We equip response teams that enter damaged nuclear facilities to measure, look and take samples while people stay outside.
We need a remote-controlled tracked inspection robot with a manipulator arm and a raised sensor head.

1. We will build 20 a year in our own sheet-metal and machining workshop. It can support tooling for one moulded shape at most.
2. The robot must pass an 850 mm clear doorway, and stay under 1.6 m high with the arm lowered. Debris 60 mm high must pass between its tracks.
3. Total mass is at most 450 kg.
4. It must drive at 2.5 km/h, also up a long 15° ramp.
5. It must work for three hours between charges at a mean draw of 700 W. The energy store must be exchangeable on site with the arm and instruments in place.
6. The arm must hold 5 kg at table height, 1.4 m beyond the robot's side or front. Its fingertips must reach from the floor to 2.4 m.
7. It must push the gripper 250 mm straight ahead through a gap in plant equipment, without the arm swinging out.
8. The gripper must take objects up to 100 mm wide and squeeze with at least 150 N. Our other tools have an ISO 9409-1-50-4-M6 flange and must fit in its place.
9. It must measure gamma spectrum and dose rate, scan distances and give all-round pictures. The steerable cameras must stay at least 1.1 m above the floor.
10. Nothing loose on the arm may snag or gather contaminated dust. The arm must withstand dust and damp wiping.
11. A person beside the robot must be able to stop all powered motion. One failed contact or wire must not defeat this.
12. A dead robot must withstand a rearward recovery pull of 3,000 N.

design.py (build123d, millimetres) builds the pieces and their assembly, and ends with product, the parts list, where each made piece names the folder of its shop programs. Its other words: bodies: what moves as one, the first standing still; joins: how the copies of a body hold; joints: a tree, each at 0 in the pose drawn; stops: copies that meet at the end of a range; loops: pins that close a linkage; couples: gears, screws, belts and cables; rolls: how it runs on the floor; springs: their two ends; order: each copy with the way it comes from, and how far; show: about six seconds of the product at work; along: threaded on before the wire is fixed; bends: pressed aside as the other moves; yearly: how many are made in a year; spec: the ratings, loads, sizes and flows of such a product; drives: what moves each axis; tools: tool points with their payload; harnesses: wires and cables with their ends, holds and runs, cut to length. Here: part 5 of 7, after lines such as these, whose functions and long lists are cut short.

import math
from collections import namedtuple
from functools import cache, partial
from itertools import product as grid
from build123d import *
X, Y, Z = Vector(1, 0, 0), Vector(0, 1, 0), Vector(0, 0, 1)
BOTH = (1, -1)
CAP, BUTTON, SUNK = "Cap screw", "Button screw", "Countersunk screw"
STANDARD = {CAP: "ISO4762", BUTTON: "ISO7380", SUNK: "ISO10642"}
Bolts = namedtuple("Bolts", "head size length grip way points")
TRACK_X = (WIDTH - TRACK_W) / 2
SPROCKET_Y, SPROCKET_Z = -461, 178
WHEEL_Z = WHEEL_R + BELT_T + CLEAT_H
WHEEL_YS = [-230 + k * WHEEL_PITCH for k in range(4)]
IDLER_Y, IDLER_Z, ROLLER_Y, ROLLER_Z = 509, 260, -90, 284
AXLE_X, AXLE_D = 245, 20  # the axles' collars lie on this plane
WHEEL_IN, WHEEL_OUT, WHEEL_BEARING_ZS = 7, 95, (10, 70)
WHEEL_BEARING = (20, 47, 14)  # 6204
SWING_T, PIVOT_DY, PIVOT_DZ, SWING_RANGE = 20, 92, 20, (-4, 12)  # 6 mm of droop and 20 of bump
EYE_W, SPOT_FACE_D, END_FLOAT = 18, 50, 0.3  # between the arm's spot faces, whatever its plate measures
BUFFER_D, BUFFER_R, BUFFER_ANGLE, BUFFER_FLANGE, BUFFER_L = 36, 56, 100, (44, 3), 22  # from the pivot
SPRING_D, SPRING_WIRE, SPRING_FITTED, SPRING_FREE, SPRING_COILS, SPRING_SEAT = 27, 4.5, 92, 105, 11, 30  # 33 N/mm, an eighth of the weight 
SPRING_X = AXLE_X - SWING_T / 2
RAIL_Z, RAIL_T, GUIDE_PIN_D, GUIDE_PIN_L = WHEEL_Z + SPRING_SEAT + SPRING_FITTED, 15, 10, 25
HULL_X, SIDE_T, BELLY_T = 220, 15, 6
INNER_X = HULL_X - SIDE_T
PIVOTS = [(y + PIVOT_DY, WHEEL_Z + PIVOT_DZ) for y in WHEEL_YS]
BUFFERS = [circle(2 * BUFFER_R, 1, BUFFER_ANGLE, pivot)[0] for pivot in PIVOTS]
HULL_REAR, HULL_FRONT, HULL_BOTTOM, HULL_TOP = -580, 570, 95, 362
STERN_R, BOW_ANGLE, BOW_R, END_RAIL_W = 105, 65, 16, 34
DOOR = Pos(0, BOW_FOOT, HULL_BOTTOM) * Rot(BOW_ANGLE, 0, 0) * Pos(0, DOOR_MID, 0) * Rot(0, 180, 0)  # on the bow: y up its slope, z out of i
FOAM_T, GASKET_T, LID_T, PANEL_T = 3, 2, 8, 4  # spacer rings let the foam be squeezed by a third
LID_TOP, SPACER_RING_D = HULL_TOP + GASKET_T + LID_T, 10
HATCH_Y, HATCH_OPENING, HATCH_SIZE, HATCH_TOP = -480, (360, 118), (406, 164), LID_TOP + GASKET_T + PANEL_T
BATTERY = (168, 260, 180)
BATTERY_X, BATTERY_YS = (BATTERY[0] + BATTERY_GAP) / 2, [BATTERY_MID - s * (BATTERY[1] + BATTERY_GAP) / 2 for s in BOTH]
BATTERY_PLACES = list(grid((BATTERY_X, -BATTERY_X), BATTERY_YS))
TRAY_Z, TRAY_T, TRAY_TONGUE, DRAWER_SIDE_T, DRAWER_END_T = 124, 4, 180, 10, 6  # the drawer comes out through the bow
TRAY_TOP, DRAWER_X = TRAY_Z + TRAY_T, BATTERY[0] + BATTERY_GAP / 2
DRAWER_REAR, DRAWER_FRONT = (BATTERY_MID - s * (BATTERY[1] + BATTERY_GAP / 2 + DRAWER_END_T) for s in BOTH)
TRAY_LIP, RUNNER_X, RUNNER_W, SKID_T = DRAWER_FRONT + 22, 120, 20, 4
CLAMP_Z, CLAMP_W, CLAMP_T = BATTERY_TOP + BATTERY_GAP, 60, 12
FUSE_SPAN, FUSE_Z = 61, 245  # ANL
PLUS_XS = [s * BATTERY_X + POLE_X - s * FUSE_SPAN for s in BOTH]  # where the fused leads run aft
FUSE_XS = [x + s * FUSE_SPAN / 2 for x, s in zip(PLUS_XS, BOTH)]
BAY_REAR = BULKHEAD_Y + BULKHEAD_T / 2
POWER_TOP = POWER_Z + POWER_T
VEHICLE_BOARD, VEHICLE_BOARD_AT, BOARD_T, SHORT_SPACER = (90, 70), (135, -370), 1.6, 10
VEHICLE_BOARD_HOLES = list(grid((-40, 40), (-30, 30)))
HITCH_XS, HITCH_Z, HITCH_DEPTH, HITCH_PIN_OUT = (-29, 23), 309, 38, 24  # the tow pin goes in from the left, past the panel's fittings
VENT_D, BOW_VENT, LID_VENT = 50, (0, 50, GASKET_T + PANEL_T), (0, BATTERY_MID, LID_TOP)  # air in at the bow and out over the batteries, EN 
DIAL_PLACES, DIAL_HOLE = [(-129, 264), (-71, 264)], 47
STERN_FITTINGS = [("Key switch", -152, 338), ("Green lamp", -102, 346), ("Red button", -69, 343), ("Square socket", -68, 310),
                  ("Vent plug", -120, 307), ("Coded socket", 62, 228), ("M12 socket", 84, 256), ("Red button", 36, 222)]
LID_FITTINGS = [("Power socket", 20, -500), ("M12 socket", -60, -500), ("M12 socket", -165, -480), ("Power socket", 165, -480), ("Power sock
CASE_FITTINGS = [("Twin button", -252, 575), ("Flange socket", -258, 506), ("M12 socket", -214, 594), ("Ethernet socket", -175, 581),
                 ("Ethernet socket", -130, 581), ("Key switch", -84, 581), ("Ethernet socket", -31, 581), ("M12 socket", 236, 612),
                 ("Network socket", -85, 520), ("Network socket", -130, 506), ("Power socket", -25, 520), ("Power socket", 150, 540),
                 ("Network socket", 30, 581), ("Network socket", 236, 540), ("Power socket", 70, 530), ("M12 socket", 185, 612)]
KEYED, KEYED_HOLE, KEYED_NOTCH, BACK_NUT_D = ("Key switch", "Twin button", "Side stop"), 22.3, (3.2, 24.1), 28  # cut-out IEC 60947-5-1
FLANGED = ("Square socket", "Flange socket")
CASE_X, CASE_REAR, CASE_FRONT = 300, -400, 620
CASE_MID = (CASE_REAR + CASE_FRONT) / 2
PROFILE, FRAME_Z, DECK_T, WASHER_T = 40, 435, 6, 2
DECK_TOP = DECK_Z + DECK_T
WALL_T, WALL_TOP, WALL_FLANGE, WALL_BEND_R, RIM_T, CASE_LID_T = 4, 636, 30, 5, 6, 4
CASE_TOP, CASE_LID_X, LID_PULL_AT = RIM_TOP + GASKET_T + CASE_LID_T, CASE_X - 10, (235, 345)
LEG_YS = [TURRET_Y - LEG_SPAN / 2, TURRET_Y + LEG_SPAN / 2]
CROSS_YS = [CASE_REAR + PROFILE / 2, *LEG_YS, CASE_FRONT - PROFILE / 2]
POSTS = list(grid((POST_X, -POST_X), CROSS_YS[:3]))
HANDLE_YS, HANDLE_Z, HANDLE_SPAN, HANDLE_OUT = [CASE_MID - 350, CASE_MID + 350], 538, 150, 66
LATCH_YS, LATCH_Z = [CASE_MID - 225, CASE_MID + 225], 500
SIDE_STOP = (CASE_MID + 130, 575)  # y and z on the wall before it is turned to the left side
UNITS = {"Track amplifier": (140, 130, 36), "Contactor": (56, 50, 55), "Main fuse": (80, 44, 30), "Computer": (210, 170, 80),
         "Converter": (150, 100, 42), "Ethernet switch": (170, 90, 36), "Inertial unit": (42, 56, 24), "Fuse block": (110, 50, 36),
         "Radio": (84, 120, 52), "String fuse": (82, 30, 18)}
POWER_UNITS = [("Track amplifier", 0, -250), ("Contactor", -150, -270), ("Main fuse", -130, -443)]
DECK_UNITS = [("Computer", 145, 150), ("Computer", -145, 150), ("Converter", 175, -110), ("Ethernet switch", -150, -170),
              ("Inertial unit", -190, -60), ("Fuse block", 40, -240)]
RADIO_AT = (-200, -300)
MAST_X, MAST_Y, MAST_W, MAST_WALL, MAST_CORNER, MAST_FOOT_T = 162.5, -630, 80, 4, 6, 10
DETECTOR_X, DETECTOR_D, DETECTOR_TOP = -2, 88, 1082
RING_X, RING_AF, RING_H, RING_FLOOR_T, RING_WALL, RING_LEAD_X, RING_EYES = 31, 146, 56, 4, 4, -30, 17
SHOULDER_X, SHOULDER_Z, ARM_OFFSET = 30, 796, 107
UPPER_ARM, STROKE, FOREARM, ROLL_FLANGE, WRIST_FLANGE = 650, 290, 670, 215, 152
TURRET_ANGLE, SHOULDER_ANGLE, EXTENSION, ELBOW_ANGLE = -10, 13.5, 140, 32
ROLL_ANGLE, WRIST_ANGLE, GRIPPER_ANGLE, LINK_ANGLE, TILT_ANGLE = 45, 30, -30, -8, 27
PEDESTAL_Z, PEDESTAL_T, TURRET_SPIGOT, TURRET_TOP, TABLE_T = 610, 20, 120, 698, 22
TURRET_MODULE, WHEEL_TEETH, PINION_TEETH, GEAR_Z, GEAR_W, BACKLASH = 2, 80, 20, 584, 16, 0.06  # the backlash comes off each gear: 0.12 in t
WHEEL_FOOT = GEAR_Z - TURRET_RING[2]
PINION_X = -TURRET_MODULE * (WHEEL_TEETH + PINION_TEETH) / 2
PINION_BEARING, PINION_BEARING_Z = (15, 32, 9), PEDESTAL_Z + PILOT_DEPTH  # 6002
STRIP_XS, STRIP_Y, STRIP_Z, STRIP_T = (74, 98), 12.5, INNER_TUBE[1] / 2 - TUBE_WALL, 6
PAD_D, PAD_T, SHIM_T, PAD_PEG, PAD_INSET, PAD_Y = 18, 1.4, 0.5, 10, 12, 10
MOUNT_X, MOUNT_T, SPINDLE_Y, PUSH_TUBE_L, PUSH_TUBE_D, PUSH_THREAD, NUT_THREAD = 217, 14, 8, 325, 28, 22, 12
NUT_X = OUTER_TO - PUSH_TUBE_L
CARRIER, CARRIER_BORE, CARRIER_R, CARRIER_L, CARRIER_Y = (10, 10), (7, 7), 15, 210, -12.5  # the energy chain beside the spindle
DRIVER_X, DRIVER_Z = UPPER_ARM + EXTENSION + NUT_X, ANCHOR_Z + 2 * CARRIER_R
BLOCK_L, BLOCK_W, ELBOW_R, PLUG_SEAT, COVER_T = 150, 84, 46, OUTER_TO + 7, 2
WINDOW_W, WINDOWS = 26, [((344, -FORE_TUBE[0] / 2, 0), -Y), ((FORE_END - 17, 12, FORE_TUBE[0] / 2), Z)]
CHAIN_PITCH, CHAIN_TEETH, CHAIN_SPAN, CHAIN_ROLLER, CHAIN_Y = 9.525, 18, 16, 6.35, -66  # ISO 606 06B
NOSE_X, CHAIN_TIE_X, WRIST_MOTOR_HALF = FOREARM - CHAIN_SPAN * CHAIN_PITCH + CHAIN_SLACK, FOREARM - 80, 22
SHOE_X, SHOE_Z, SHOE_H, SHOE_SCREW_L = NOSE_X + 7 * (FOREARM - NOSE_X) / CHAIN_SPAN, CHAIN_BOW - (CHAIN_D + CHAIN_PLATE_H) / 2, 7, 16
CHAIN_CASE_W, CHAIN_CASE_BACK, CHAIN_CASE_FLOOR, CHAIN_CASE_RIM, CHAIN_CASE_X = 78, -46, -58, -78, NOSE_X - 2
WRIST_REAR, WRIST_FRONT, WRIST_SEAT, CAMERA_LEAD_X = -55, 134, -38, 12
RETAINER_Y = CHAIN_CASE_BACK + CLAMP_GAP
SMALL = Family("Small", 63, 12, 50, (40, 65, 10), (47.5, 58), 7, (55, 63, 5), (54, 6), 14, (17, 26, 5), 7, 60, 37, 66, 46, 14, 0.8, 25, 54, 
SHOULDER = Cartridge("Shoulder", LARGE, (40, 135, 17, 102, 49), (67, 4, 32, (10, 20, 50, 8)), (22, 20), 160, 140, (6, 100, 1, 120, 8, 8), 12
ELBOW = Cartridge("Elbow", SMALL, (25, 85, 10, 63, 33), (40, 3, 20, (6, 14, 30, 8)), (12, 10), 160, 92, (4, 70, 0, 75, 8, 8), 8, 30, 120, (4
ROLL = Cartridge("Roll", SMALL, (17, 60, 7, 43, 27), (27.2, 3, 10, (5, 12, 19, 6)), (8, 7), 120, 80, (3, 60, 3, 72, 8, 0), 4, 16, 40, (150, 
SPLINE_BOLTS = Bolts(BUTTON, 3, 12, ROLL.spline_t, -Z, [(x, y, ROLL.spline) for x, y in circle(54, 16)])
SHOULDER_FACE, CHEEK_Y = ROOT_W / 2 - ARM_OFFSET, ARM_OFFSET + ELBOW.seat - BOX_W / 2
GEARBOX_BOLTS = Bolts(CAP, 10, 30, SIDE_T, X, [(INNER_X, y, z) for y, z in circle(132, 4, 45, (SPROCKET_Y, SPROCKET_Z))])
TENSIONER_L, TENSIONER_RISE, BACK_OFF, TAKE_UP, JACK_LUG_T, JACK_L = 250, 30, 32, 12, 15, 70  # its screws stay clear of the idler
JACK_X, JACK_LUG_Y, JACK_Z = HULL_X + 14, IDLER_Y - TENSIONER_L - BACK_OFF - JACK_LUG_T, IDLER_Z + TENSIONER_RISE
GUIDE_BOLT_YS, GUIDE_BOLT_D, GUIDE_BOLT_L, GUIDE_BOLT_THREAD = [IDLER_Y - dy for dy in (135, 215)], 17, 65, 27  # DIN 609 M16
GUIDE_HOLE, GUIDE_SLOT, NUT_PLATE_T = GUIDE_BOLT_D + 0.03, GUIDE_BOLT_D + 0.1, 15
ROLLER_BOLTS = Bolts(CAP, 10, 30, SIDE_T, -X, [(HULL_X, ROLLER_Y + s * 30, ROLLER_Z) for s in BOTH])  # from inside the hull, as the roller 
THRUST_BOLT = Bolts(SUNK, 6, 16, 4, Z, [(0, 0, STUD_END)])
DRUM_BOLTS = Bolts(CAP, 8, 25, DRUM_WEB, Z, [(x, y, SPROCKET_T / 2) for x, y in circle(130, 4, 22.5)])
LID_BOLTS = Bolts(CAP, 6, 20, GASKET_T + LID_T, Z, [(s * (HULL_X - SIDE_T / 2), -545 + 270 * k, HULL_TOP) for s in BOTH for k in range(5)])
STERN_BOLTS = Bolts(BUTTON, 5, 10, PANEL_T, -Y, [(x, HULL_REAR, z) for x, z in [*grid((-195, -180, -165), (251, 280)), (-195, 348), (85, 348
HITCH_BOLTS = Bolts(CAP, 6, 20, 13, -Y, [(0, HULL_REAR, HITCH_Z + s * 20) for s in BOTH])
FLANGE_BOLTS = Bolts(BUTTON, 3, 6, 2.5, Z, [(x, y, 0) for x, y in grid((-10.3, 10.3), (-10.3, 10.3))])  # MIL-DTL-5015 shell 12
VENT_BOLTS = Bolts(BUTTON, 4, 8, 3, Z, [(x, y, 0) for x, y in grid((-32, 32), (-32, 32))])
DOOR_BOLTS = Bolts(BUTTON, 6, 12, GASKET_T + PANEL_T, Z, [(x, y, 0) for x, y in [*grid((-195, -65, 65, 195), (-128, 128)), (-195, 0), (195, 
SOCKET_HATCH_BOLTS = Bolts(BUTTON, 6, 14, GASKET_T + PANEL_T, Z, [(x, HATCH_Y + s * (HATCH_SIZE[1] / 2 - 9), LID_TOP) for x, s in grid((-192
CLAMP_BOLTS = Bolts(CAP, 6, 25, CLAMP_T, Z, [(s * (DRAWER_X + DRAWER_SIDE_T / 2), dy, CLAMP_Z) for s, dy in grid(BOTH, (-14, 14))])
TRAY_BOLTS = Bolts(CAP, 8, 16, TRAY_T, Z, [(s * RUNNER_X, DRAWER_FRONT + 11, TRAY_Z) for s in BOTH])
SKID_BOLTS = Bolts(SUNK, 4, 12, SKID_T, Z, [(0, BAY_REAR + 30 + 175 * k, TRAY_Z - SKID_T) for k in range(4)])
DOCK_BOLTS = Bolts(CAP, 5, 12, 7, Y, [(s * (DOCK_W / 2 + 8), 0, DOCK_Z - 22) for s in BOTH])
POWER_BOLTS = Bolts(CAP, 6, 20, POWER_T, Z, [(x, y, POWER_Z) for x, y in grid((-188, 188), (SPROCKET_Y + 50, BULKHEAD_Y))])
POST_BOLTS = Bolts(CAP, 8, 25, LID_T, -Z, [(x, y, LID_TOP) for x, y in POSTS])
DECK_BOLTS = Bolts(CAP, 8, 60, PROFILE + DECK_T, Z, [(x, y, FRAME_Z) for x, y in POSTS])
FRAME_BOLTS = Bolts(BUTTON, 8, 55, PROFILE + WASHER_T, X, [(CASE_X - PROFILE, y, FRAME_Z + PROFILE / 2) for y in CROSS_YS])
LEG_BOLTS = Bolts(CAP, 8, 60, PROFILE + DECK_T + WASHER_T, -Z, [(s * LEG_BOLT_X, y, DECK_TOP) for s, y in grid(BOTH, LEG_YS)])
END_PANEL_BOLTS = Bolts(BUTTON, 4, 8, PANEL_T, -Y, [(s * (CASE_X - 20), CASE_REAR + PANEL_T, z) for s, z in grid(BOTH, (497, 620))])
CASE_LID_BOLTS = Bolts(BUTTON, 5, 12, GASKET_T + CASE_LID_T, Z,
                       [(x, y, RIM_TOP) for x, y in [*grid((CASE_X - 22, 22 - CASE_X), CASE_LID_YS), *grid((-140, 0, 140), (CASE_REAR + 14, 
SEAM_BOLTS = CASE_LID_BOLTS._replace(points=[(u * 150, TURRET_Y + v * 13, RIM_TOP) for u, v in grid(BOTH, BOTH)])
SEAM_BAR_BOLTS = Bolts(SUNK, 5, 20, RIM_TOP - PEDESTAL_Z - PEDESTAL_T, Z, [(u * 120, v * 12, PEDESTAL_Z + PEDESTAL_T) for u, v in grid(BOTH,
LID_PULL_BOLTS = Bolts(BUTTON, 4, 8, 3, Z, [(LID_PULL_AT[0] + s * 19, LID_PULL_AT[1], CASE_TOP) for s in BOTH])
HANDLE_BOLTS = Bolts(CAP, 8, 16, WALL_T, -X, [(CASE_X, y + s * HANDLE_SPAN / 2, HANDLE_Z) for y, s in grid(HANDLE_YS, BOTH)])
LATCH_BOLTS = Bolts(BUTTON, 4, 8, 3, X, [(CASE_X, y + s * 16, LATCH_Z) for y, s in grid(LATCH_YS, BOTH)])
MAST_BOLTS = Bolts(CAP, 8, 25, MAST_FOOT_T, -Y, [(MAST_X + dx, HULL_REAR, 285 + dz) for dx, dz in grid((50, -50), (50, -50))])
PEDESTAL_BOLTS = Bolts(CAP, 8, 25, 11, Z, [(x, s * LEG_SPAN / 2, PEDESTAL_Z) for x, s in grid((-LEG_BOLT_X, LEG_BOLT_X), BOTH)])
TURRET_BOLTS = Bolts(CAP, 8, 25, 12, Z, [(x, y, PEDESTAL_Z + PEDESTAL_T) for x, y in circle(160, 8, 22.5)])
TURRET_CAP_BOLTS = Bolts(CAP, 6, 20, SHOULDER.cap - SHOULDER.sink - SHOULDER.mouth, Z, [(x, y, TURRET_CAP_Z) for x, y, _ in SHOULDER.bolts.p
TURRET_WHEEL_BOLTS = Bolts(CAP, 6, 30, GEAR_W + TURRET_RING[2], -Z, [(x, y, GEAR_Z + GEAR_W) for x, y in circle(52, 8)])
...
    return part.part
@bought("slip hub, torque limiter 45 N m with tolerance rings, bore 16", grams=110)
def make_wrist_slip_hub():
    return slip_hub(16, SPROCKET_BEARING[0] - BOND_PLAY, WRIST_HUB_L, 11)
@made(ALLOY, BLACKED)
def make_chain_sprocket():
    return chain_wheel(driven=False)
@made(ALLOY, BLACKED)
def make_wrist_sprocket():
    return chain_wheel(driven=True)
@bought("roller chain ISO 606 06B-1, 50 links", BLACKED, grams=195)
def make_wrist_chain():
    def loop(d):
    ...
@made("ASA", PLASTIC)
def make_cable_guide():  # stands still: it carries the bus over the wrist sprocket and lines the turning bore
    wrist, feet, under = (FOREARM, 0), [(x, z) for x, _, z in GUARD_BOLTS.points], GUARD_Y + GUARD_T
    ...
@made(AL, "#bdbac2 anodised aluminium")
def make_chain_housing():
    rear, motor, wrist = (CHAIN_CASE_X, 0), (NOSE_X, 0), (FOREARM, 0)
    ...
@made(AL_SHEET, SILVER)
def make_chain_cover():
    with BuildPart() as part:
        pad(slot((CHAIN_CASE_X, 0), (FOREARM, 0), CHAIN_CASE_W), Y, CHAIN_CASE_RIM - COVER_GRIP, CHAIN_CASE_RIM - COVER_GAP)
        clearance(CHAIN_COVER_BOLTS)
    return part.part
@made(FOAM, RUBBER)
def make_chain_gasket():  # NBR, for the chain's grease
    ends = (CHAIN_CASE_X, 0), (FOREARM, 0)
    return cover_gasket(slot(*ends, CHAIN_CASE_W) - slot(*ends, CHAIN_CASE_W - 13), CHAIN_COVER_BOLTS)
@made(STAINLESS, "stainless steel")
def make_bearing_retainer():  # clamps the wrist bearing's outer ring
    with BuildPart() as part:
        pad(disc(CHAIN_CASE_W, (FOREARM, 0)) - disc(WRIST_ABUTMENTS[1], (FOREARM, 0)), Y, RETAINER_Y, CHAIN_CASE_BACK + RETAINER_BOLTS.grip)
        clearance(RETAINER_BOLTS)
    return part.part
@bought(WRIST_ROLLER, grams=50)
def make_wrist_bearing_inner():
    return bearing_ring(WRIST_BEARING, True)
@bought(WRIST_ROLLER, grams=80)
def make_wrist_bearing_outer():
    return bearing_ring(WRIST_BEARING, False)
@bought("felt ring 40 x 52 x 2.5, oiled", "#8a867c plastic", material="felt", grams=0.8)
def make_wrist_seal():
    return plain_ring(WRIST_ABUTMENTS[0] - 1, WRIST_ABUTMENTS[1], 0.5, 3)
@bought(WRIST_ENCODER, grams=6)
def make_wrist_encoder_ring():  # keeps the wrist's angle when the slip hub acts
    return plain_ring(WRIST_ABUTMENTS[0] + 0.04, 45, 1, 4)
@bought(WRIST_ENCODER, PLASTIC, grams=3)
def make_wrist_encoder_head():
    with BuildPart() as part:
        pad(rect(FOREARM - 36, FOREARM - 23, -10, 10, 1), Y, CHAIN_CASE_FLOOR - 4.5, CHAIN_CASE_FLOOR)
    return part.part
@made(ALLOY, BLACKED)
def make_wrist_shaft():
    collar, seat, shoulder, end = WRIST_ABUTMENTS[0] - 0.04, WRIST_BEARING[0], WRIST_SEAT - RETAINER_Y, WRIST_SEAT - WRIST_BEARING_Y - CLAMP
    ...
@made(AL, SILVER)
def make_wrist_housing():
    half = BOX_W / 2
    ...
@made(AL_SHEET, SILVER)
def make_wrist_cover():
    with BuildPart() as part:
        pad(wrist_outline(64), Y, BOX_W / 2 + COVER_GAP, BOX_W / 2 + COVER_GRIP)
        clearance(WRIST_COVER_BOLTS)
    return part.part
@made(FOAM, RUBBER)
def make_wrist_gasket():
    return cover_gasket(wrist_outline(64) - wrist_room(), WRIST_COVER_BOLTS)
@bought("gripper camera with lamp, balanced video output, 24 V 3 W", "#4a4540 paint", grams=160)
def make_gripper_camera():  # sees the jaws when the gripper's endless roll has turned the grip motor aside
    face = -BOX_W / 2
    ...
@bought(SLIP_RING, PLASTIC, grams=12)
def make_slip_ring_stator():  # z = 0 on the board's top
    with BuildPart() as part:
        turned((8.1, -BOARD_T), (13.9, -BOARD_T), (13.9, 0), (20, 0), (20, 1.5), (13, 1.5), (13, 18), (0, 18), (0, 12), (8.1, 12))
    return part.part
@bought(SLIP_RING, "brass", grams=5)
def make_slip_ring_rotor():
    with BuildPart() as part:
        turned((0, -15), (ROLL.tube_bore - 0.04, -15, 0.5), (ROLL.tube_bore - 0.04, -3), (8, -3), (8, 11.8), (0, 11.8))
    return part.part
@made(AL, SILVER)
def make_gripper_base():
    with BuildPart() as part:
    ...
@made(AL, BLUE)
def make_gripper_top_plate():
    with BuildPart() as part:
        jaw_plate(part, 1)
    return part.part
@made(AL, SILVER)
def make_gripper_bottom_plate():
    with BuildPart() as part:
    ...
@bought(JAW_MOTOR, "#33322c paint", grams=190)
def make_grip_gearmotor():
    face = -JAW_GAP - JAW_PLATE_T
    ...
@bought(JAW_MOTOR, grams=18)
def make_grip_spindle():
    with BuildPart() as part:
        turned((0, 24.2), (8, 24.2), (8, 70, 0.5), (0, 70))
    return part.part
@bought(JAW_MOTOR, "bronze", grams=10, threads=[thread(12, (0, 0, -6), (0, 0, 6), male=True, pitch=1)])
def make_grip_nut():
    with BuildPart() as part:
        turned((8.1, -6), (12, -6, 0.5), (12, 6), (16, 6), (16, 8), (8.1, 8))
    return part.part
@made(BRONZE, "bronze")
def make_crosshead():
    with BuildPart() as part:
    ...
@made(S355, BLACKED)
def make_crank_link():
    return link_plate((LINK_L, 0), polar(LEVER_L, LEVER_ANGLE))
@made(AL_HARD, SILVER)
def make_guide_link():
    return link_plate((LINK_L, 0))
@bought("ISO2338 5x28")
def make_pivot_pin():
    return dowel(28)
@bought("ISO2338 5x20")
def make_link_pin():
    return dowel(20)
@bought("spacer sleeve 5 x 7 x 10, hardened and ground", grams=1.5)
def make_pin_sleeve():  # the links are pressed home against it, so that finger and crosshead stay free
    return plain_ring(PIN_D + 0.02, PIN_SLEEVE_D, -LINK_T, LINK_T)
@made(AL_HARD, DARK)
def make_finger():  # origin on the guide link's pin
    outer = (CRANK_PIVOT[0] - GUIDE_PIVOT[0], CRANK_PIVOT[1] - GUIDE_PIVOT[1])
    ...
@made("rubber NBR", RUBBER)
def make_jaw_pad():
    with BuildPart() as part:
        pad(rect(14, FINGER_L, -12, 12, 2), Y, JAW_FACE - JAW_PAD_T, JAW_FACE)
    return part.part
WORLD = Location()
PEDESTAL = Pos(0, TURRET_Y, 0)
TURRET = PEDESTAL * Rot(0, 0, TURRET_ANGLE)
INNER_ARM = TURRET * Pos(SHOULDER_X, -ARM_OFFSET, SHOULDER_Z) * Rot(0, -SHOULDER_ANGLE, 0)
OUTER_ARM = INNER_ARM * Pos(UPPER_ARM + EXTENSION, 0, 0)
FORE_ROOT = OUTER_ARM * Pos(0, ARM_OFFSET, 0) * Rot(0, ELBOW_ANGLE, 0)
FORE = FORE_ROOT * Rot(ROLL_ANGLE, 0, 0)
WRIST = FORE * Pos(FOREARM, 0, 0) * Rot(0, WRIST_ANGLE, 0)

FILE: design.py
CAMERA_RING = Pos(RING_X, MAST_Y, DETECTOR_TOP + RING_FLOOR_T)
SHOULDER_DRIVE = TURRET * facing((SHOULDER_X, SHOULDER_FACE, SHOULDER_Z), -Y)
ELBOW_DRIVE = FORE_ROOT * facing((0, CHEEK_Y - ARM_OFFSET, 0), -Y)
ROLL_DRIVE = FORE_ROOT * facing((ROLL_FLANGE, 0, 0), X)
GRIPPER_DRIVE = WRIST * facing((WRIST_FLANGE, 0, 0), X)
OVER = Rot(180, 0, 0)

# ================================================================ fitting: each piece is placed, given its body and joined, in the order of assembly
PLACES, TIES, BODIES = {}, {}, {"hull": []}
JOINS, JOINTS, COUPLES, DRIVES, STOPS, LOOPS, SPRINGS, BENDS, ROLLING = [], [], [], [], [], [], [], [], []


def spot(frame, point=(0, 0, 0)):
    return [round(v, 4) for v in (frame * Pos(*point)).position]


def heading(frame, way=Z):
    return [round(v, 7) for v in (frame * Pos(*way)).position - frame.position]


def fit(name, body, place=WORLD, **joins):
    """One more copy of a piece; joins name the copies that it is welded, pressed or glued to. On round seats the glue is retaining compound, on threads thread lock."""
    PLACES.setdefault(name, []).append(place)
    copy = f"{name}-{len(PLACES[name])}"
    BODIES.setdefault(body, []).append(copy)
    JOINS.extend([copy, other, how] for how, others in joins.items() for other in ([others] if isinstance(others, str) else others))
    return copy

class Bench:
    """A sequence of assembly steps."""

    def __init__(self, name=None):
        self.name, self.steps = name, []

    def put(self, copies, way=None, travel=60, frame=WORLD, **more):
        move = {"from": heading(frame, way), "travel": travel} if way is not None else {}
        self.steps.append({"put": [copies] if isinstance(copies, str) else list(copies), **move, **more})
        return copies

    def take(self, group, way=None, travel=60, frame=WORLD, **more):
        self.steps.append({"group": group.name, "steps": group.steps})
        self.put("@" + group.name, way, travel, frame, **more)

    def screw(self, body, frame, *joints, reach=0, locked=True):
        """The tracks shake everything, so screws get thread lock, which also seals them; not those next to plastics, which it cracks."""
        for b in joints:
            size = f"M{b.size}x{b.length}"
            name = f"{b.head} {size}" + ", thread lock" * locked
            PIECES[name] = {"bought": f"{STANDARD[b.head]} {size}", "finish": "zinc steel"}
            MAKERS[name] = partial(make_screw, b.head, b.size, b.length)
            copies = self.put([fit(name, body, frame * facing(Vector(p) + b.way * b.grip, b.way)) for p in b.points], b.way, b.length + 2 + reach, frame)
        return copies


def joint(name, on, moves, frame, way=Z, limits=None, kind="hinge", **more):
    JOINTS.append({"name": name, "type": kind, "on": on, "moves": moves, "at": spot(frame), "axis": heading(frame, way), **({"range": limits} if limits else {}), **more})


def drive(name, by, rated, peak, speed, brake=True):
    DRIVES.append({"joint": name, "by": list(by), "rated": rated, "peak": peak, "speed": speed, "brake": brake})


def bearing(name, place, inner, outer, bonded=False):
    """The two rings of a bearing; inner and outer are each a body and the copy that seats that ring. bonded: the shaft slides in, with retaining compound."""
    # Pressed seats are drawn at the nominal size; each has a light press or transition fit (k5, M7)
    rings = (("inner", inner, "glue" if bonded else "press"), ("outer", outer, "press"))
    return [fit(f"{name} {which}", body, place, **{how: seat}) for which, (body, seat), how in rings]


def half_turn(y):
    """Carries what is symmetric about that y to the other side."""
    return Pos(0, 2 * y, 0) * Rot(0, 0, 180)


def sided(bolts, s):
    return bolts._replace(way=s * bolts.way, points=[(s * x, y, z) for x, y, z in bolts.points])


def fit_ties(bench, on, body, frame, places):
    """Tie mounts glued to a copy. places: name, point, the way out of the face, the way that the cable runs."""
    for name, point, way, along in places:
        place = frame * Plane(point, x_dir=along.cross(way), z_dir=way).location
        TIES[name] = bench.put(fit("Tie mount", body, place, glue=on), way, 40, frame)


def fit_units(bench, units, z):
    for name, x, y in units:
        bench.put(fit(name, "hull", Pos(x, y, z)), Z, 200)
        bench.screw("hull", WORLD, ear_bolts(name, x, y, z))


def fit_fittings(bench, fittings, y, **nut_way):
    places = [(name, facing((x, y, z), -Y)) for name, x, z in fittings]
    bench.put([fit(name, "hull", place) for name, place in places], -Y, 30)
    bench.put([fit("Back nut", "hull", place * Pos(0, 0, -PANEL_T) * OVER) for name, place in places if name in KEYED], **(nut_way or {"way": Y, "travel": 30}))
    for place in [place for name, place in places if name in FLANGED]:
        bench.screw("hull", place, FLANGE_BOLTS)


def weld_hull(robot):
    belly = robot.put(fit("Belly", "hull"))
    robot.put([fit("Drawer runner", "hull", Pos(s * RUNNER_X, 0, 0), weld=belly) for s in BOTH], Z, 300)
    bulkhead = robot.put(fit("Bulkhead", "hull", weld=belly), Z, 300)
    rails = robot.put([fit("Stern rail", "hull", Pos(0, y, 0), weld=belly) for y in (0, HULL_FRONT - HULL_REAR - BELLY_T - END_RAIL_W)], Z)
    for s in BOTH:
        side = robot.put(fit("Hull side", "hull", Pos((s - 1) * (HULL_X - SIDE_T / 2), 0, 0), weld=[belly, bulkhead, *rails]), s * X)
        robot.put(fit("Spring rail", "hull", WORLD if s > 0 else half_turn(sum(WHEEL_YS) / 4), weld=side), s * X)
        robot.put(fit("Jack lug", "hull", Pos(s * JACK_X, JACK_LUG_Y, JACK_Z), weld=side), s * X)


def fit_wheel(bench, piece, body, carrier, axle, place):
    """A wheel on its axle, between two bearings, behind a circlip and a cap. They are pressed on at the bench, with the axle's back on the anvil."""
    wheel = fit(piece, body, place)
    inner, outer = (bearing("Wheel bearing", place * Pos(0, 0, z), (carrier, axle), (body, wheel)) for z in WHEEL_BEARING_ZS)
    clip = fit("Axle circlip", carrier, place * Pos(0, 0, WHEEL_BEARING_ZS[1] + WHEEL_BEARING[2]), snap=axle)
    for copies in (inner, wheel, outer, clip, fit("Wheel cap", body, place * Pos(0, 0, WHEEL_OUT), press=wheel)):
        bench.put(copies, Z, 110, place)
    joint(body, carrier, body, Pos(place.position), -X)
    return wheel


def tighten_stud(robot, stud, place):
    inside = place * Pos(0, 0, -SIDE_T) * OVER
    robot.put(fit("Pivot washer", "hull", inside), Z, 30, inside)
    robot.put(fit("Pivot nut", "hull", inside * Pos(0, 0, 3), glue=stud), Z, 30, inside)


def fit_suspension(robot, s, side):
    """Each swing arm comes to the hull complete with its pivot stud and its wheel."""
    rail = "Spring rail-1" if s > 0 else "Spring rail-2"
    for k, y in enumerate(WHEEL_YS, 1):
        body, seat = f"{side} swing {k}", Pos(s * SPRING_X, y, WHEEL_Z)
        pivot, stop = (facing((s * HULL_X, *places[k - 1]), s * X) for places in (PIVOTS, BUFFERS))
        hub = facing((s * AXLE_X, y, WHEEL_Z), s * X)
        buffer_stud = robot.put(fit("Buffer stud", "hull", stop), s * X)
        tighten_stud(robot, buffer_stud, stop)
        guide = robot.put(fit("Spring guide", "hull", Pos(s * SPRING_X, y, RAIL_Z), press=rail, glue=rail), -Z, 30)
        spring = robot.put(fit("Wheel spring", "hull", seat * Pos(0, 0, SPRING_SEAT)), -Z, 65)
        bench = Bench(body)
        arm = bench.put(fit("Swing arm", body, seat))
        for way in (X, -X):
            bench.put(fit("Pivot bush", body, seat * facing(way * EYE_W / 2 + Vector(0, PIVOT_DY, PIVOT_DZ), way), press=arm), way)
        axle = bench.put(fit("Axle", body, hub, press=arm), s * X)
        bench.screw(body, seat, SPIGOT_BOLT)
        pivot_stud = bench.put(fit("Pivot stud", "hull", pivot), -s * X)
        bench.put(fit("Thrust cover", "hull", pivot), s * X)
        bench.screw("hull", pivot, THRUST_BOLT)
        wheel = fit_wheel(bench, "Road wheel", f"{side} wheel {k}", body, axle, hub)
        robot.take(bench, s * X, 120, turn={"at": spot(pivot), "axis": list(X), "angle": 11.5})  # slid on hanging, over the bare buffer stud, then jacked up against its spring
        tighten_stud(robot, pivot_stud, pivot)
        buffer = robot.put(fit("Swing buffer", "hull", stop), s * X)
        robot.put(fit("Axle circlip", "hull", stop * Pos(0, 0, BUFFER_FLANGE[1] + BUFFER_L), snap=buffer_stud), s * X)
        joint(body, "hull", body, Pos(pivot.position), -X, list(SWING_RANGE), holds_by="load")
        STOPS.extend({"joint": body, "at": angle, "between": [arm, buffer]} for angle in SWING_RANGE)
        SPRINGS.append({"copy": spring, "from": ["hull", [s * SPRING_X, y, RAIL_Z]], "to": [body, spot(seat, Z * SPRING_SEAT)]})
        yield f"{side} wheel {k}", wheel


def fit_running_gear(robot, s, side):
    body, centre = f"{side} sprocket", facing((s * TRACK_X, SPROCKET_Y, SPROCKET_Z), s * X)
    motor = [fit("Track gearmotor", "hull", WORLD if s > 0 else Pos(0, 0, 2 * SPROCKET_Z) * Rot(0, 180, 0)), fit("Track output shaft", body, centre)]
    robot.put(motor, path=[[-s * 123, 0, 0], [0, 0, 300]])
    robot.screw("hull", WORLD, sided(GEARBOX_BOLTS, s))
    wheels = dict(fit_suspension(robot, s, side))
    for name, piece, block, y, z in (("idler", "Road wheel", "Tensioner", IDLER_Y, IDLER_Z), ("roller", "Return roller", "Roller block", ROLLER_Y, ROLLER_Z)):
        hub, bench = facing((s * AXLE_X, y, z), s * X), Bench(f"{side} {name} carrier")
        carrier = bench.put(fit(block, "hull", Pos(s * (HULL_X + AXLE_X) / 2, y, z)))
        axle = bench.put(fit("Axle", "hull", hub, press=carrier), s * X)
        wheels[f"{side} {name}"] = fit_wheel(bench, piece, f"{side} {name}", "hull", axle, hub)
        robot.take(bench, s * X, 130)
        if name == "roller":
            robot.screw("hull", WORLD, sided(ROLLER_BOLTS, s))
        else:
            robot.put(fit("Nut plate", "hull", Pos(s * (INNER_X - NUT_PLATE_T / 2), 0, 0), glue="Hull side-1" if s > 0 else "Hull side-2"), -s * X, 30)
            for part, lift in (("Pivot washer", 0), ("Tensioner bolt", 3)):
                robot.put([fit(part, "hull", facing((s * (AXLE_X + lift), at, JACK_Z), s * X)) for at in GUIDE_BOLT_YS], s * X, 70)
            jack = Bench(f"{side} jack screw")
            jack.put(fit("Jack screw", "hull", facing((s * JACK_X, IDLER_Y - TENSIONER_L - JACK_L, JACK_Z), -Y)))
            jack.put(fit("Jack nut", "hull", facing((s * JACK_X, JACK_LUG_Y, JACK_Z), -Y)), Y)
            robot.take(jack, -Y)
    bench = Bench(body)
    hub = bench.put(fit("Sprocket hub", body, centre))
    sprocket = bench.put(fit("Sprocket", body, centre, weld=hub), Z, 60, centre)
    bench.put(fit("Sprocket drum", body, centre * OVER), -s * X)
    bench.screw(body, centre * OVER, DRUM_BOLTS)
    robot.take(bench, s * X, 120)
    mould = Bench(f"{side} track")
    ply = mould.put(fit("Cord ply", "hull", Pos(s * TRACK_X, 0, 0)))
    track = mould.put(fit("Track", "hull", Pos(s * TRACK_X, 0, 0), overmould=ply), in_place="poured")
    robot.take(mould, in_place="wound")
    for name, bolts in (("Sprocket drum", DRUM_BOLTS), ("Hub cover", END_BOLT)):
        robot.put(fit(name, body, centre), s * X)
        robot.screw(body, centre, bolts)
    joint(f"{side} track", "hull", body, Pos(centre.position), -X)
    drive(f"{side} track", motor, 105, 210, 350)
    COUPLES.extend({"follows": name, "drive": f"{side} track", "between": [wheel, sprocket], "belt": track} for name, wheel in wheels.items())
    ROLLING.append([f"{side} track", sprocket])


def fit_batteries(robot):
    """The drawer is filled and wired on the bench; pushed home through the bow, it plugs itself in."""
    for place in PLACES["Drawer runner"]:
        robot.put(fit("Drawer skid", "hull", place), Z, 100)
        robot.screw("hull", place, SKID_BOLTS, locked=False)
    drawer = Bench("battery drawer")
    tray = drawer.put(fit("Battery tray", "hull"))
    ends = drawer.put([fit("Drawer end", "hull", Pos(0, y, 0), weld=tray) for y in (DRAWER_REAR + DRAWER_END_T, DRAWER_FRONT)], Z)
    for s in BOTH:
        drawer.put(fit("Drawer side", "hull", Pos((s - 1) * (DRAWER_X + DRAWER_SIDE_T / 2), 0, 0), weld=[tray, *ends]), s * X)
    drawer.put(fit("Dock socket", "hull"), -Y)
    drawer.screw("hull", Pos(0, DRAWER_REAR, 0), DOCK_BOLTS._replace(way=-Y), locked=False)
    for x in FUSE_XS:
        holder = facing((x, DRAWER_FRONT, FUSE_Z), Y)
        drawer.put(fit("String fuse", "hull", holder), Y)
        drawer.screw("hull", holder, ear_bolts("String fuse"), locked=False)
    for k, ((x, y), way) in enumerate(zip(BATTERY_PLACES, (Y, -X, X, -Y)), 1):
        bench = Bench(f"battery {k}")
        battery = bench.put(fit("Battery", "hull", Pos(x, y, TRAY_TOP)))  # all four with their plus poles forward
        bench.put(fit("Battery pad", "hull", facing((x + way.X * BATTERY[0] / 2, y + way.Y * BATTERY[1] / 2, TRAY_TOP + 45), way), glue=battery), way)
        drawer.take(bench, Z, 200)
    for place in PLACES["Battery"]:
        drawer.screw("hull", place, POLE_BOLTS, locked=False)
    for k, y in enumerate(BATTERY_YS, 1):
        bench = Bench(f"battery clamp {k}")
        clamp = bench.put(fit("Battery clamp", "hull", Pos(0, y, 0)))
        bench.put([fit("Battery pad", "hull", facing((s * BATTERY_X, y, CLAMP_Z), -Z), glue=clamp) for s in BOTH], -Z)
        drawer.take(bench, Z, 100)
        drawer.screw("hull", Pos(0, y, 0), CLAMP_BOLTS)
        fit_ties(drawer, clamp, "hull", WORLD, [((x, y), (x, y, CLAMP_Z + CLAMP_T), Z, -Y) for x in PLUS_XS])
    robot.take(drawer, Y, 800)
    robot.screw("hull", WORLD, TRAY_BOLTS)


def fill_hull(robot):
    panel = Bench("stern panel")
    panel.put(fit("Stern panel", "hull"))
    fit_fittings(panel, STERN_FITTINGS, HULL_REAR - PANEL_T)
    for name, way in (("Isolator", Y), ("Dial", -Y)):
        panel.put([fit(name, "hull", facing((x, HULL_REAR - PANEL_T, z), -Y)) for x, z in DIAL_PLACES], way, 40)
    robot.take(panel, -Y, 80)
    robot.screw("hull", WORLD, STERN_BOLTS)
    for x in HITCH_XS:
        robot.put(fit("Hitch block", "hull", Pos(x, 0, 0)), -Y)
        robot.screw("hull", Pos(x, 0, 0), HITCH_BOLTS)
    robot.put(fit("Dock plug", "hull"), Y)
    robot.screw("hull", Pos(0, BAY_REAR, 0), DOCK_BOLTS, locked=False)
    plate = Bench("power plate")
    plate.put(fit("Power plate", "hull"))
    fit_units(plate, POWER_UNITS, POWER_TOP)
    board = Pos(*VEHICLE_BOARD_AT, POWER_TOP + SHORT_SPACER)
    plate.put([fit("Short spacer", "hull", board * Pos(x, y, -SHORT_SPACER)) for x, y in VEHICLE_BOARD_HOLES], Z, 20)
    plate.put(fit("Vehicle board", "hull", board), Z)
    plate.screw("hull", board, Bolts(CAP, 3, 6, BOARD_T, Z, [(x, y, 0) for x, y in VEHICLE_BOARD_HOLES]))
    robot.take(plate, Z, 130)
    robot.screw("hull", WORLD, POWER_BOLTS)


def shut_hull(robot):
    lid, hatch, door = Bench("hull lid"), Bench("socket hatch"), Bench("battery door")
    door.put(fit("Battery door", "hull", DOOR))
    lid.put(fit("Hull lid", "hull"))
    lid.put([fit("Deck post", "hull", Pos(x, y, LID_TOP)) for x, y in POSTS], Z)
    lid.screw("hull", WORLD, POST_BOLTS)
    for bench, place in ((lid, Pos(*LID_VENT)), (door, DOOR * Pos(*BOW_VENT))):
        bench.put(fit("Battery vent", "hull", place), Z, 40, place)
        bench.screw("hull", place, VENT_BOLTS, locked=False)
    hatch.put(fit("Socket hatch", "hull"))
    hatch.put([fit(name, "hull", Pos(x, y, HATCH_TOP)) for name, x, y in LID_FITTINGS], Z, 30)
    for gasket, cover, bolts, frame in (("Lid gasket", lid, LID_BOLTS, WORLD), ("Hatch gasket", hatch, SOCKET_HATCH_BOLTS, WORLD), ("Door gasket", door, DOOR_BOLTS, DOOR)):
        robot.put(fit(gasket, "hull", frame), Z, 60, frame)
        robot.put([fit("Spacer ring", "hull", frame * Pos(*p)) for p in bolts.points], Z, 60, frame)
        robot.take(cover, Z, 60, frame)
        robot.screw("hull", frame, bolts)


def fit_mast(robot):
    mast = Bench("mast")
    column = last = mast.put(fit("Mast column", "hull"))
    mast.put(fit("Mast foot", "hull", weld=column), Y)
    for name in ("Mast plate", "Mast box", "Mast cap"):
        last = mast.put(fit(name, "hull", weld=last), Z)
    robot.take(mast, -Y, 100)
    screws = robot.screw("hull", WORLD, MAST_BOLTS)
    robot.put([fit("Mast nut", "hull", facing(Vector(p) + Y * BELLY_T, Y), glue=screw) for p, screw in zip(MAST_BOLTS.points, screws) if p[0] < INNER_X],
              path=[[0, 15, 0], [-100, 0, 0], [0, 45, 0], [0, 0, 150]])


def screw_rails(bench, bolts):
    bench.put([fit("Rail washer", "hull", facing(Vector(p) + bolts.way * bolts.grip, bolts.way)) for p in bolts.points], bolts.way, 20)
    bench.screw("hull", WORLD, bolts)


def fit_case(robot):
    shell, middle = Bench("case shell"), FRAME_Z + PROFILE / 2
    deck = shell.put(fit("Deck plate", "hull"))
    sides = (WORLD, half_turn(CASE_MID))
    walls = shell.put([fit(name, "hull", side, weld=deck) for name, side in zip(("Case wall", "Stop wall"), sides)], Z)
    shell.put(fit("Case rim", "hull", weld=walls), Z)
    for side in sides:
        shell.put([fit("Handle", "hull", side * Pos(CASE_X, y, HANDLE_Z)) for y in HANDLE_YS], X, 40, side)
        shell.put([fit("Latch", "hull", side * Pos(CASE_X, y, LATCH_Z)) for y in LATCH_YS], X, 40, side)
        shell.screw("hull", side, HANDLE_BOLTS, LATCH_BOLTS, reach=40)
    shell.put([fit("Cross rail", "hull", Pos(0, y, middle)) for y in CROSS_YS], -Z)
    for s in BOTH:
        shell.put(fit("Long rail", "hull", Pos(s * (CASE_X - PROFILE / 2), 0, middle)), -Z, 90)
        screw_rails(shell, sided(FRAME_BOLTS, s))
    shell.put([fit("Pedestal leg", "hull", Pos(0, y, 0)) for y in LEG_YS], Z, 180)
    screw_rails(shell, LEG_BOLTS)
    shell.put(fit("Torque pin", "hull", Pos(*TORQUE_PIN_BOLT.points[0])), Z, 180)
    shell.screw("hull", WORLD, TORQUE_PIN_BOLT)
    robot.take(shell, Z, 100)
    robot.screw("hull", WORLD, DECK_BOLTS)
    fit_units(robot, DECK_UNITS, DECK_TOP)
    fit_ties(robot, deck, "hull", WORLD, [(place, (*place, DECK_TOP), Z, Y) for place in (*ARM_TIES, *TURRET_TIES)])
    for name, side in zip(("Socket panel", "Front panel"), sides):
        robot.put(fit(name, "hull", side, glue=walls), -Y, 40, side)
        robot.screw("hull", side, END_PANEL_BOLTS)
    fit_fittings(robot, CASE_FITTINGS, CASE_REAR)
    stop = sides[1] * facing((CASE_X, *SIDE_STOP), X)
    robot.put(fit("Side stop", "hull", stop), Z, 40, stop)
    robot.put(fit("Back nut", "hull", stop * Pos(0, 0, -WALL_T) * OVER), -Z, 30, stop)


def shut_case(robot):
    for name, s in (("Case lid", -1), ("Front lid", 1)):
        robot.put(fit(name, "hull"), path=[[0, 0, 12], [0, s * 110, 0], [-2 * CASE_X, 0, 0]])
    robot.put(fit("Lid pull", "hull"), Z, 20)
    robot.screw("hull", WORLD, only(CASE_LID_BOLTS, lambda p: p.X > 0), only(CASE_LID_BOLTS, lambda p: p.X <= 0), SEAM_BOLTS, LID_PULL_BOLTS)
    fit_units(robot, [("Radio", *RADIO_AT)], CASE_TOP)
    robot.put(fit("Dosimeter", "hull", Pos(RADIO_AT[0] + 22, RADIO_AT[1], CASE_TOP + UNITS["Radio"][2]), glue="Radio-1"), Z)  # on hook-and-loop tape


def fit_output(bench, j, frame, turn, cap, hub, housing, fixed, moving):
    """Seal, hub, crossed roller and ring nut are built up on the cap; then the housing goes over the bearing."""
    size = j.family.name
    bench.put(cap)
    bench.put(fit(f"{size} lip seal", fixed, frame * Pos(0, 0, j.cap), press=cap), Z, 30, frame)
    bench.put(hub, Z, 130, frame)
    rings = bearing(f"{size} output bearing", frame * Pos(0, 0, j.nut), (moving, hub), (fixed, housing))
    for copies in (rings, fit(f"{size} ring nut", moving, turn * Pos(0, 0, j.nut), glue=hub), housing):
        bench.put(copies, -Z, 100, frame)


def board_place(j, frame):
    return frame * Pos(0, 0, j.board) * OVER


def build_cartridge(name, j, frame, angle, fixed, moving, servo=None):
    """A joint drive on the bench. fixed carries its housing and moving its hub, which is turned by angle."""
    size, rotor_body, turn = j.family.name, f"{name} rotor", frame * Rot(0, 0, angle)

    def level(z):
        return frame * Pos(0, 0, z)

    gear = Bench(f"{name} gear")
    hub = fit(f"{j.name} output hub", moving, turn)
    fit_output(gear, j, frame, turn, fit(f"{j.name} bearing cap", fixed, frame), hub, fit(f"{j.name} gear housing", fixed, frame), fixed, moving)
    flexspline = gear.put(fit(f"{j.name} flexspline", moving, turn), -Z, 70, frame)
    gear.screw(moving, turn, j.boss_bolts)
    tube = gear.put(fit(f"{j.name} cable tube", moving, turn, glue=hub), -Z, 70, frame)
    gear.put(fit(f"{j.name} circular spline", fixed, frame), -Z, 130, frame)
    if j is ROLL:
        gear.screw(fixed, frame, SPLINE_BOLTS)

    motor = Bench(f"{name} drive")
    case = motor.put(fit(f"{j.name} motor housing", fixed, frame))
    stator = motor.put(fit(f"{j.name} stator", fixed, frame, glue=case), Z, 60, frame)
    shaft, shield = fit(f"{j.name} rotor shaft", rotor_body, frame), fit(f"{j.name} end shield", fixed, frame)
    rear, front = (bearing(f"{size} rotor bearing", level(z), (rotor_body, shaft), (fixed, seat)) for z, seat in ((j.wall - j.family.ball[2], case), (j.motor - 2, shield)))
    rotor, generator = (fit(f"{j.name} {piece}", rotor_body, frame, press=shaft, glue=shaft) for piece in ("rotor", "wave generator"))
    for copies in (rear, shaft, rotor, front, shield, generator):
        motor.put(copies, Z, 110, frame)
    motor.put(fit(f"{j.name} tube bush", rotor_body, frame, press=shaft), -Z, 30, frame)
    motor.put(fit(f"{size} brake hub", rotor_body, level(j.brake), press=shaft, glue=shaft), -Z, 40, frame)
    motor.put([fit(f"{size} brake", fixed, level(j.brake)), fit(f"{size} brake disc", rotor_body, level(j.brake))], -Z, 40, frame)
    motor.put([fit(f"{size} board spacer", fixed, level(j.brake - 2) * Pos(x, y) * OVER) for x, y in spacer_places(j.family)], -Z, 30, frame)
    motor.take(gear, Z, 160, frame)
    motor.screw(fixed, frame, j.bolts)
    motor.put([fit(f"{size} encoder head", fixed, level(j.encoder)),
               fit(f"{size} motor encoder ring", rotor_body, level(j.encoder), glue=shaft),
               fit(f"{j.name} output encoder ring", moving, level(j.encoder), glue=tube)], -Z, 30, frame)
    motor.screw(fixed, level(j.brake), head_bolts(j.family))
    board = board_place(j, frame)
    motor.put(fit(servo or f"{size} servo board", fixed, board), Z, 30, board)
    motor.screw(fixed, board, Bolts(CAP, 3, 6, BOARD_T, Z, [(x, y, 0) for x, y in spacer_places(j.family)]))
    joint(rotor_body, fixed, rotor_body, frame)
    COUPLES.append({"follows": rotor_body, "drive": name, "ratio": -j.ratio, "between": [generator, flexspline], "unit": True})
    return motor, (stator, rotor)


def fit_turret(robot):
    axis, top = PEDESTAL * Pos(PINION_X, 0, GEAR_Z), Pos(0, 0, TURRET_TOP)
    unit = Bench("turret drive")
    motor = unit.put([fit("Turret gearmotor", "hull", PEDESTAL), fit("Turret motor shaft", "turret pinion", axis)])
    pressed = Bench("turret pinion")  # pinion and slip hub are pressed together on their own, and then slide onto the motor's key
    clutch = pressed.put(fit("Turret slip hub", "turret pinion", axis * Pos(0, 0, -2), glue=motor[1]))
    mesh = 180 / PINION_TEETH - TURRET_ANGLE * WHEEL_TEETH / PINION_TEETH
    pinion = pressed.put(fit("Turret pinion", "turret pinion", axis * Rot(0, 0, mesh), press=clutch), Z, 80)
    unit.take(pressed, Z, 100)
    bench = Bench("turret bearing")
    fit_output(bench, SHOULDER, PEDESTAL * top, TURRET * top, fit("Turret bearing cap", "hull", PEDESTAL * top), fit("Turret shaft", "turret", TURRET * top),
               fit("Turret housing", "hull", PEDESTAL), "hull", "turret")
    bench.screw("hull", PEDESTAL, TURRET_CAP_BOLTS)
    plate = bench.put(fit("Pedestal plate", "hull", PEDESTAL), -Z)
    bench.screw("hull", PEDESTAL, TURRET_BOLTS)
    wheel = bench.put(fit("Turret wheel", "turret", TURRET * Pos(0, 0, GEAR_Z)), -Z)
    bench.screw("turret", TURRET, TURRET_WHEEL_BOLTS)
    bench.put(fit("Turret encoder ring", "turret", TURRET * Pos(0, 0, GEAR_Z), glue=wheel), -Z)
    bench.put(bearing("Pinion bearing", PEDESTAL * Pos(PINION_X, 0, PINION_BEARING_Z), ("turret pinion", motor[1]), ("hull", plate), bonded=True), -Z)
    bench.put(fit("Motor bracket", "hull", PEDESTAL), -Z)
    bench.take(unit, -Z, 90)
    bench.screw("hull", PEDESTAL, TURRET_MOTOR_BOLTS)
    bench.put(fit("Turret encoder head", "hull", PEDESTAL), path=[[5, 0, 0], [0, 0, -100]])
    bench.screw("hull", PEDESTAL, TURRET_ENCODER_BOLTS)
    bench.put([fit("Short spacer", "turret", TURRET * Pos(x, y, WHEEL_FOOT) * OVER, glue=wheel) for x, y, _ in SLIP_RING_BOLTS.points], -Z, 20)
    bench.put([fit("Turret slip ring rotor", "turret", TURRET), fit("Turret slip ring stator", "hull", PEDESTAL)], -Z, 110)
    bench.screw("turret", TURRET, SLIP_RING_BOLTS)
    robot.take(bench, Z, 170)
    robot.screw("hull", PEDESTAL, PEDESTAL_BOLTS)
    robot.put([fit("Seam bar", "hull", PEDESTAL * Rot(0, 0, angle)) for angle in (0, 180)], Z)
    robot.screw("hull", PEDESTAL, SEAM_BAR_BOLTS)
    robot.put(fit("Case gasket", "hull", glue="Case rim-1"), Z, 80)
    robot.put([fit("Spacer ring", "hull", Pos(*p)) for p in CASE_LID_BOLTS.points + SEAM_BOLTS.points], Z)
    ahead = 90 - TURRET_ANGLE
    joint("turret", "hull", "turret", PEDESTAL * top, Z, [ahead - 200, ahead + 200])
    joint("turret pinion", "hull", "turret pinion", axis)
    COUPLES.append({"follows": "turret pinion", "drive": "turret", "ratio": -WHEEL_TEETH / PINION_TEETH, "between": [pinion, wheel]})
    drive("turret", motor, 150, 240, 20)


def fit_shoulder(robot):
    bench = Bench("turret table")
    bench.put(fit("Turret table", "turret", TURRET))
    bench.put(fit("Channel seal", "turret", TURRET, press="Turret table-1"), Z)
    bench.put(fit("Shoulder housing", "turret", TURRET), Z)
    bench.screw("turret", TURRET, HOUSING_BOLTS)
    robot.take(bench, Z)
    robot.screw("turret", TURRET, TABLE_BOLTS)
    robot.put(fit("Table gasket", "turret", TURRET), Z)
    robot.put(fit("Table cover", "turret", TURRET), Z)
    robot.screw("turret", TURRET, TABLE_COVER_BOLTS)
    joint("shoulder", "turret", "inner arm", SHOULDER_DRIVE, Z, [-15 - SHOULDER_ANGLE, 165 - SHOULDER_ANGLE])
    cartridge, motor = build_cartridge("shoulder", SHOULDER, SHOULDER_DRIVE, SHOULDER_ANGLE, "turret", "inner arm")
    robot.take(cartridge, Z, 120, SHOULDER_DRIVE)
    robot.screw("turret", SHOULDER_DRIVE, SHOULDER.mount_bolts)
    drive("shoulder", motor, 300, 560, 15)
    robot.put(fit("Arm root", "inner arm", INNER_ARM), -Y, 40, INNER_ARM)
    robot.screw("inner arm", INNER_ARM, ROOT_BOLTS)

def build_telescope_drive(mount, nut_face):
    """Actuator, push tube, energy chain and conduit are built and wired on the bench, and go into the tube as one."""
    bench = Bench("telescope drive")
    motor, screw = bench.put([fit("Telescope gearmotor", "inner arm", INNER_ARM), fit("Telescope spindle", "telescope spindle", mount)])
    for name, bolts in (("Spindle mount", SPINDLE_BOLTS), ("Chain anchor", ANCHOR_BOLT)):
        bench.put(fit(name, "inner arm", INNER_ARM), Z, 370, mount)
        bench.screw("inner arm", INNER_ARM, bolts)
    nut = bench.put(fit("Telescope nut", "outer arm", nut_face), Z, 220, mount)
    collar = bench.put(fit("Spindle collar", "telescope spindle", mount), Z, 20, mount)
    bench.screw("telescope spindle", mount, COLLAR_BOLT)
    driver = bench.put(fit("Cable driver", "outer arm", OUTER_ARM), Z, 200, mount)
    bench.put(fit("Cable bush", "outer arm", OUTER_ARM * facing((NUT_X, CARRIER_Y, DRIVER_Z), X), glue=driver), X, 30, OUTER_ARM)
    bench.put(fit("Push tube", "outer arm", nut_face, glue=nut), Z, 200, mount)
    chain = bench.put(fit("Energy chain", "inner arm", INNER_ARM), -Y, 30, INNER_ARM)
    bench.screw("inner arm", INNER_ARM, CARRIER_BOLT, locked=False)
    BENDS.extend([chain, copy] for copy in (driver, *bench.screw("outer arm", OUTER_ARM, DRIVER_BOLT, locked=False)))  # they roll the chain along with the outer tube
    bench.put(fit("Cable conduit", "outer arm", OUTER_ARM, glue=driver), -Y, 30, OUTER_ARM)
    STOPS.append({"joint": "telescope", "at": STROKE - EXTENSION, "between": [nut, collar]})
    COUPLES.append({"follows": "telescope spindle", "drive": "telescope", "ratio": -360 / 4, "between": [screw, nut], "unit": True})
    drive("telescope", (motor, screw), 600, 1200, 40)
    return bench


def shimmed_pad(body, frame, point, way, tube):
    place, bench = frame * facing(point + way * SHIM_T, way), Bench(f"slide pad {len(PLACES.get('Slide pad', ())) + 1}")
    bench.put(fit("Slide pad", body, place, press=tube))
    bench.put(fit("Pad shim", body, place), -Z, 10, place)
    return bench


def fit_upper_arm(robot):
    mount, nut_face = INNER_ARM * facing((MOUNT_X, SPINDLE_Y, 0), X), OUTER_ARM * facing((NUT_X, SPINDLE_Y, 0), X)
    bench = Bench("telescope")
    inner, outer = bench.put(fit("Inner tube", "inner arm", INNER_ARM)), fit("Outer tube", "outer arm", OUTER_ARM)
    bench.put([fit("Nut strip", "inner arm", INNER_ARM * Pos(0, u * STRIP_Y, v * (STRIP_Z - STRIP_T / 2)), glue=inner) for u, v in grid(BOTH, BOTH)], -X, 60, INNER_ARM)
    bench.take(build_telescope_drive(mount, nut_face), X, 520, INNER_ARM)
    bench.screw("inner arm", INNER_ARM, *MOUNT_BOLTS)
    for point, way in FRONT_PADS:
        bench.take(shimmed_pad("inner arm", INNER_ARM, point, way, inner), way, 10, INNER_ARM)
    sleeve = Bench("outer tube")
    sleeve.put(outer)
    for point, way in REAR_PADS:
        sleeve.take(shimmed_pad("outer arm", OUTER_ARM, point, -way, outer), path=[heading(OUTER_ARM, -8 * way), heading(OUTER_ARM, -50 * X)])
    sleeve.put(fit("Wiper lip", "outer arm", OUTER_ARM), -X, 20, OUTER_ARM)
    collar = sleeve.put(fit("Wiper collar", "outer arm", OUTER_ARM, glue=outer), -X, 20, OUTER_ARM)
    bench.take(sleeve, -X, 700, INNER_ARM)
    block = bench.put(fit("Elbow block", "outer arm", OUTER_ARM), X, 120, OUTER_ARM)
    bench.screw("outer arm", OUTER_ARM, *OUTER_BOLTS)
    bench.put(fit("Push tube plug", "outer arm", OUTER_ARM * facing((PLUG_SEAT, SPINDLE_Y, 0), X)), X, 140, OUTER_ARM)
    robot.take(bench, X, 70, INNER_ARM)
    robot.screw("inner arm", INNER_ARM, *INNER_BOLTS)
    fit_ties(robot, block, "outer arm", OUTER_ARM, [("elbow", (-33, CHEEK_Y - CHEEK_BOLTS.grip, 0), -Y, X)])
    joint("telescope", "inner arm", "outer arm", nut_face, Z, [-EXTENSION, STROKE - EXTENSION], "slide")
    joint("telescope spindle", "inner arm", "telescope spindle", mount)
    STOPS.append({"joint": "telescope", "at": -EXTENSION, "between": [collar, "Arm root-1"]})


def fit_elbow(robot):
    joint("elbow", "outer arm", "forearm root", ELBOW_DRIVE, -Z, [-70 - ELBOW_ANGLE, 150 - ELBOW_ANGLE])
    bench = Bench("elbow")
    bench.put(fit("Forearm root", "forearm root", FORE_ROOT))
    cartridge, motor = build_cartridge("elbow", ELBOW, ELBOW_DRIVE, ELBOW_ANGLE, "forearm root", "outer arm")
    bench.take(cartridge, Z, 100, ELBOW_DRIVE)
    bench.screw("forearm root", ELBOW_DRIVE, ELBOW.mount_bolts)
    drive("elbow", motor, 120, 220, 20)
    robot.take(bench, Y, 80, OUTER_ARM)
    robot.screw("outer arm", OUTER_ARM, CHEEK_BOLTS)
    joint("forearm roll", "forearm root", "forearm", ROLL_DRIVE, Z, [-170 - ROLL_ANGLE, 170 - ROLL_ANGLE])
    cartridge, motor = build_cartridge("forearm roll", ROLL, ROLL_DRIVE, ROLL_ANGLE, "forearm root", "forearm")
    robot.take(cartridge, Z, 120, ROLL_DRIVE)
    robot.screw("forearm root", FORE_ROOT, *roll_bolts(ROLL_FLANGE))
    drive("forearm roll", motor, 30, 60, 30)


def fit_forearm(robot):
    robot.put(fit("Flange dowel", "forearm", FORE * facing((ROLL_FLANGE - 6, SMALL.flange_circle / 2, 0), X), press="Roll output hub-1"), X, 20, FORE)
    robot.put(fit("Forearm plug", "forearm", FORE), X, 30, FORE)
    robot.screw("forearm", FORE, PLUG_BOLTS)
    robot.put(fit("Forearm tube", "forearm", FORE), X, 60, FORE)
    robot.screw("forearm", FORE, *PLUG_TUBE_BOLTS)
    for point, way in WINDOWS:
        robot.put(fit("Forearm window", "forearm", FORE * facing(point, way), glue="Forearm tube-1"), way, 20, FORE)
    near, far = (FORE * Pos(x, 0, 0) * Rot(0, WRIST_ANGLE, 0) * facing((0, CHAIN_CASE_FLOOR, 0), -Y) for x in (NOSE_X, FOREARM))
    bench = Bench("wrist drive")
    bench.put(fit("Forearm nose", "forearm", FORE))
    motor = bench.put([fit("Wrist gearmotor", "forearm", FORE), fit("Wrist motor shaft", "wrist sprocket", near)], -Y, 80, FORE)
    bench.screw("forearm", FORE, WRIST_MOTOR_BOLTS)
    case, driving = Bench("chain housing"), Bench("driving sprocket")  # each is pressed together on its own, before it meets the gearmotor
    housing = case.put(fit("Chain housing", "forearm", FORE))
    clutch = driving.put(fit("Wrist slip hub", "wrist sprocket", near, glue=motor[1]))
    case.put(bearing("Sprocket bearing", near * OVER, ("wrist sprocket", clutch), ("forearm", housing), bonded=True), -Y, 40, FORE)
    bench.take(case, -Y, 60, FORE)
    bench.screw("forearm", FORE, CHAIN_CASE_BOLTS)
    fit_ties(bench, housing, "forearm", FORE, [("chain", (CHAIN_TIE_X, CHAIN_CASE_BACK - 3, 0), -Y, X)])
    shaft = fit("Wrist shaft", "wrist", WRIST * facing((0, WRIST_SEAT, 0), -Y))
    bench.put(bearing("Wrist bearing", FORE * facing((FOREARM, RETAINER_Y, 0), -Y), ("wrist", shaft), ("forearm", housing)), Y, 40, FORE)
    retainer = bench.put(fit("Bearing retainer", "forearm", FORE), Y, 40, FORE)
    bench.screw("forearm", FORE, RETAINER_BOLTS)
    bench.put(fit("Wrist seal", "forearm", FORE * facing((FOREARM, RETAINER_Y, 0), Y), glue=retainer), Y, 20, FORE)
    bench.put(shaft, Y, 40, FORE)
    bench.put(fit("Wrist encoder head", "forearm", FORE, glue=housing), -Y, 30, FORE)
    sprockets = [fit("Chain sprocket", "wrist sprocket", near, press=clutch, glue=clutch), fit("Wrist sprocket", "wrist", far, press=shaft)]
    driving.put(sprockets[0], -Y, 30, FORE)
    bench.take(driving, -Y, 50, FORE)
    driven = Bench("driven sprocket")
    driven.put(sprockets[1])
    driven.put(fit("Wrist encoder ring", "wrist", far, glue=sprockets[1]), Y, 20, FORE)
    bench.take(driven, -Y, 30, FORE)
    chain = bench.put(fit("Wrist chain", "forearm", FORE), in_place="wound")
    bench.put(fit("Chain shoe", "forearm", FORE), -Y, 30, FORE)
    bench.put(fit("Chain tension screw", "forearm", FORE * facing((SHOE_X, CHAIN_Y, SHOE_Z - SHOE_H + 3 - SHOE_SCREW_L), -Z), glue=housing), -Z, 20, FORE)
    bench.put(fit("Cable guide", "forearm", FORE), -Y, 50, FORE)
    bench.screw("forearm", FORE, GUARD_BOLTS, locked=False)
    robot.take(bench, X, 180, FORE)
    robot.screw("forearm", FORE, *NOSE_TUBE_BOLTS)
    joint("wrist pitch", "forearm", "wrist", far, -Z, [-110 - WRIST_ANGLE, 110 - WRIST_ANGLE])
    joint("wrist sprocket", "forearm", "wrist sprocket", near, -Z)
    COUPLES.append({"follows": "wrist sprocket", "drive": "wrist pitch", "between": sprockets, "belt": chain})
    drive("wrist pitch", motor, 30, 45, 30)


def fit_wrist(robot):
    robot.put(fit("Wrist housing", "wrist", WRIST), Y, 30, WRIST)
    robot.screw("wrist", WRIST, WRIST_BOLTS)
    fit_ties(robot, "Wrist housing-1", "wrist", WRIST, [("wrist", (WRIST_REAR + 4, -8, 0), X, Z)])
    joint("gripper roll", "wrist", "gripper", GRIPPER_DRIVE)
    cartridge, motor = build_cartridge("gripper roll", ROLL, GRIPPER_DRIVE, GRIPPER_ANGLE, "wrist", "gripper", "Wrist servo board")
    place = board_place(ROLL, GRIPPER_DRIVE) * Pos(0, 0, BOARD_T)
    cartridge.put([fit("Slip ring stator", "wrist", place, glue="Wrist servo board-1"), fit("Slip ring rotor", "gripper", place, glue="Roll cable tube-2")], Z, 30, place)
    robot.take(cartridge, Z, 150, GRIPPER_DRIVE)
    robot.screw("wrist", WRIST, *roll_bolts(WRIST_FLANGE))
    drive("gripper roll", motor, 15, 45, 60)
    robot.put(fit("Gripper camera", "wrist", WRIST), -Z, 30, WRIST)
    robot.screw("wrist", WRIST, GRIPPER_CAMERA_BOLTS)
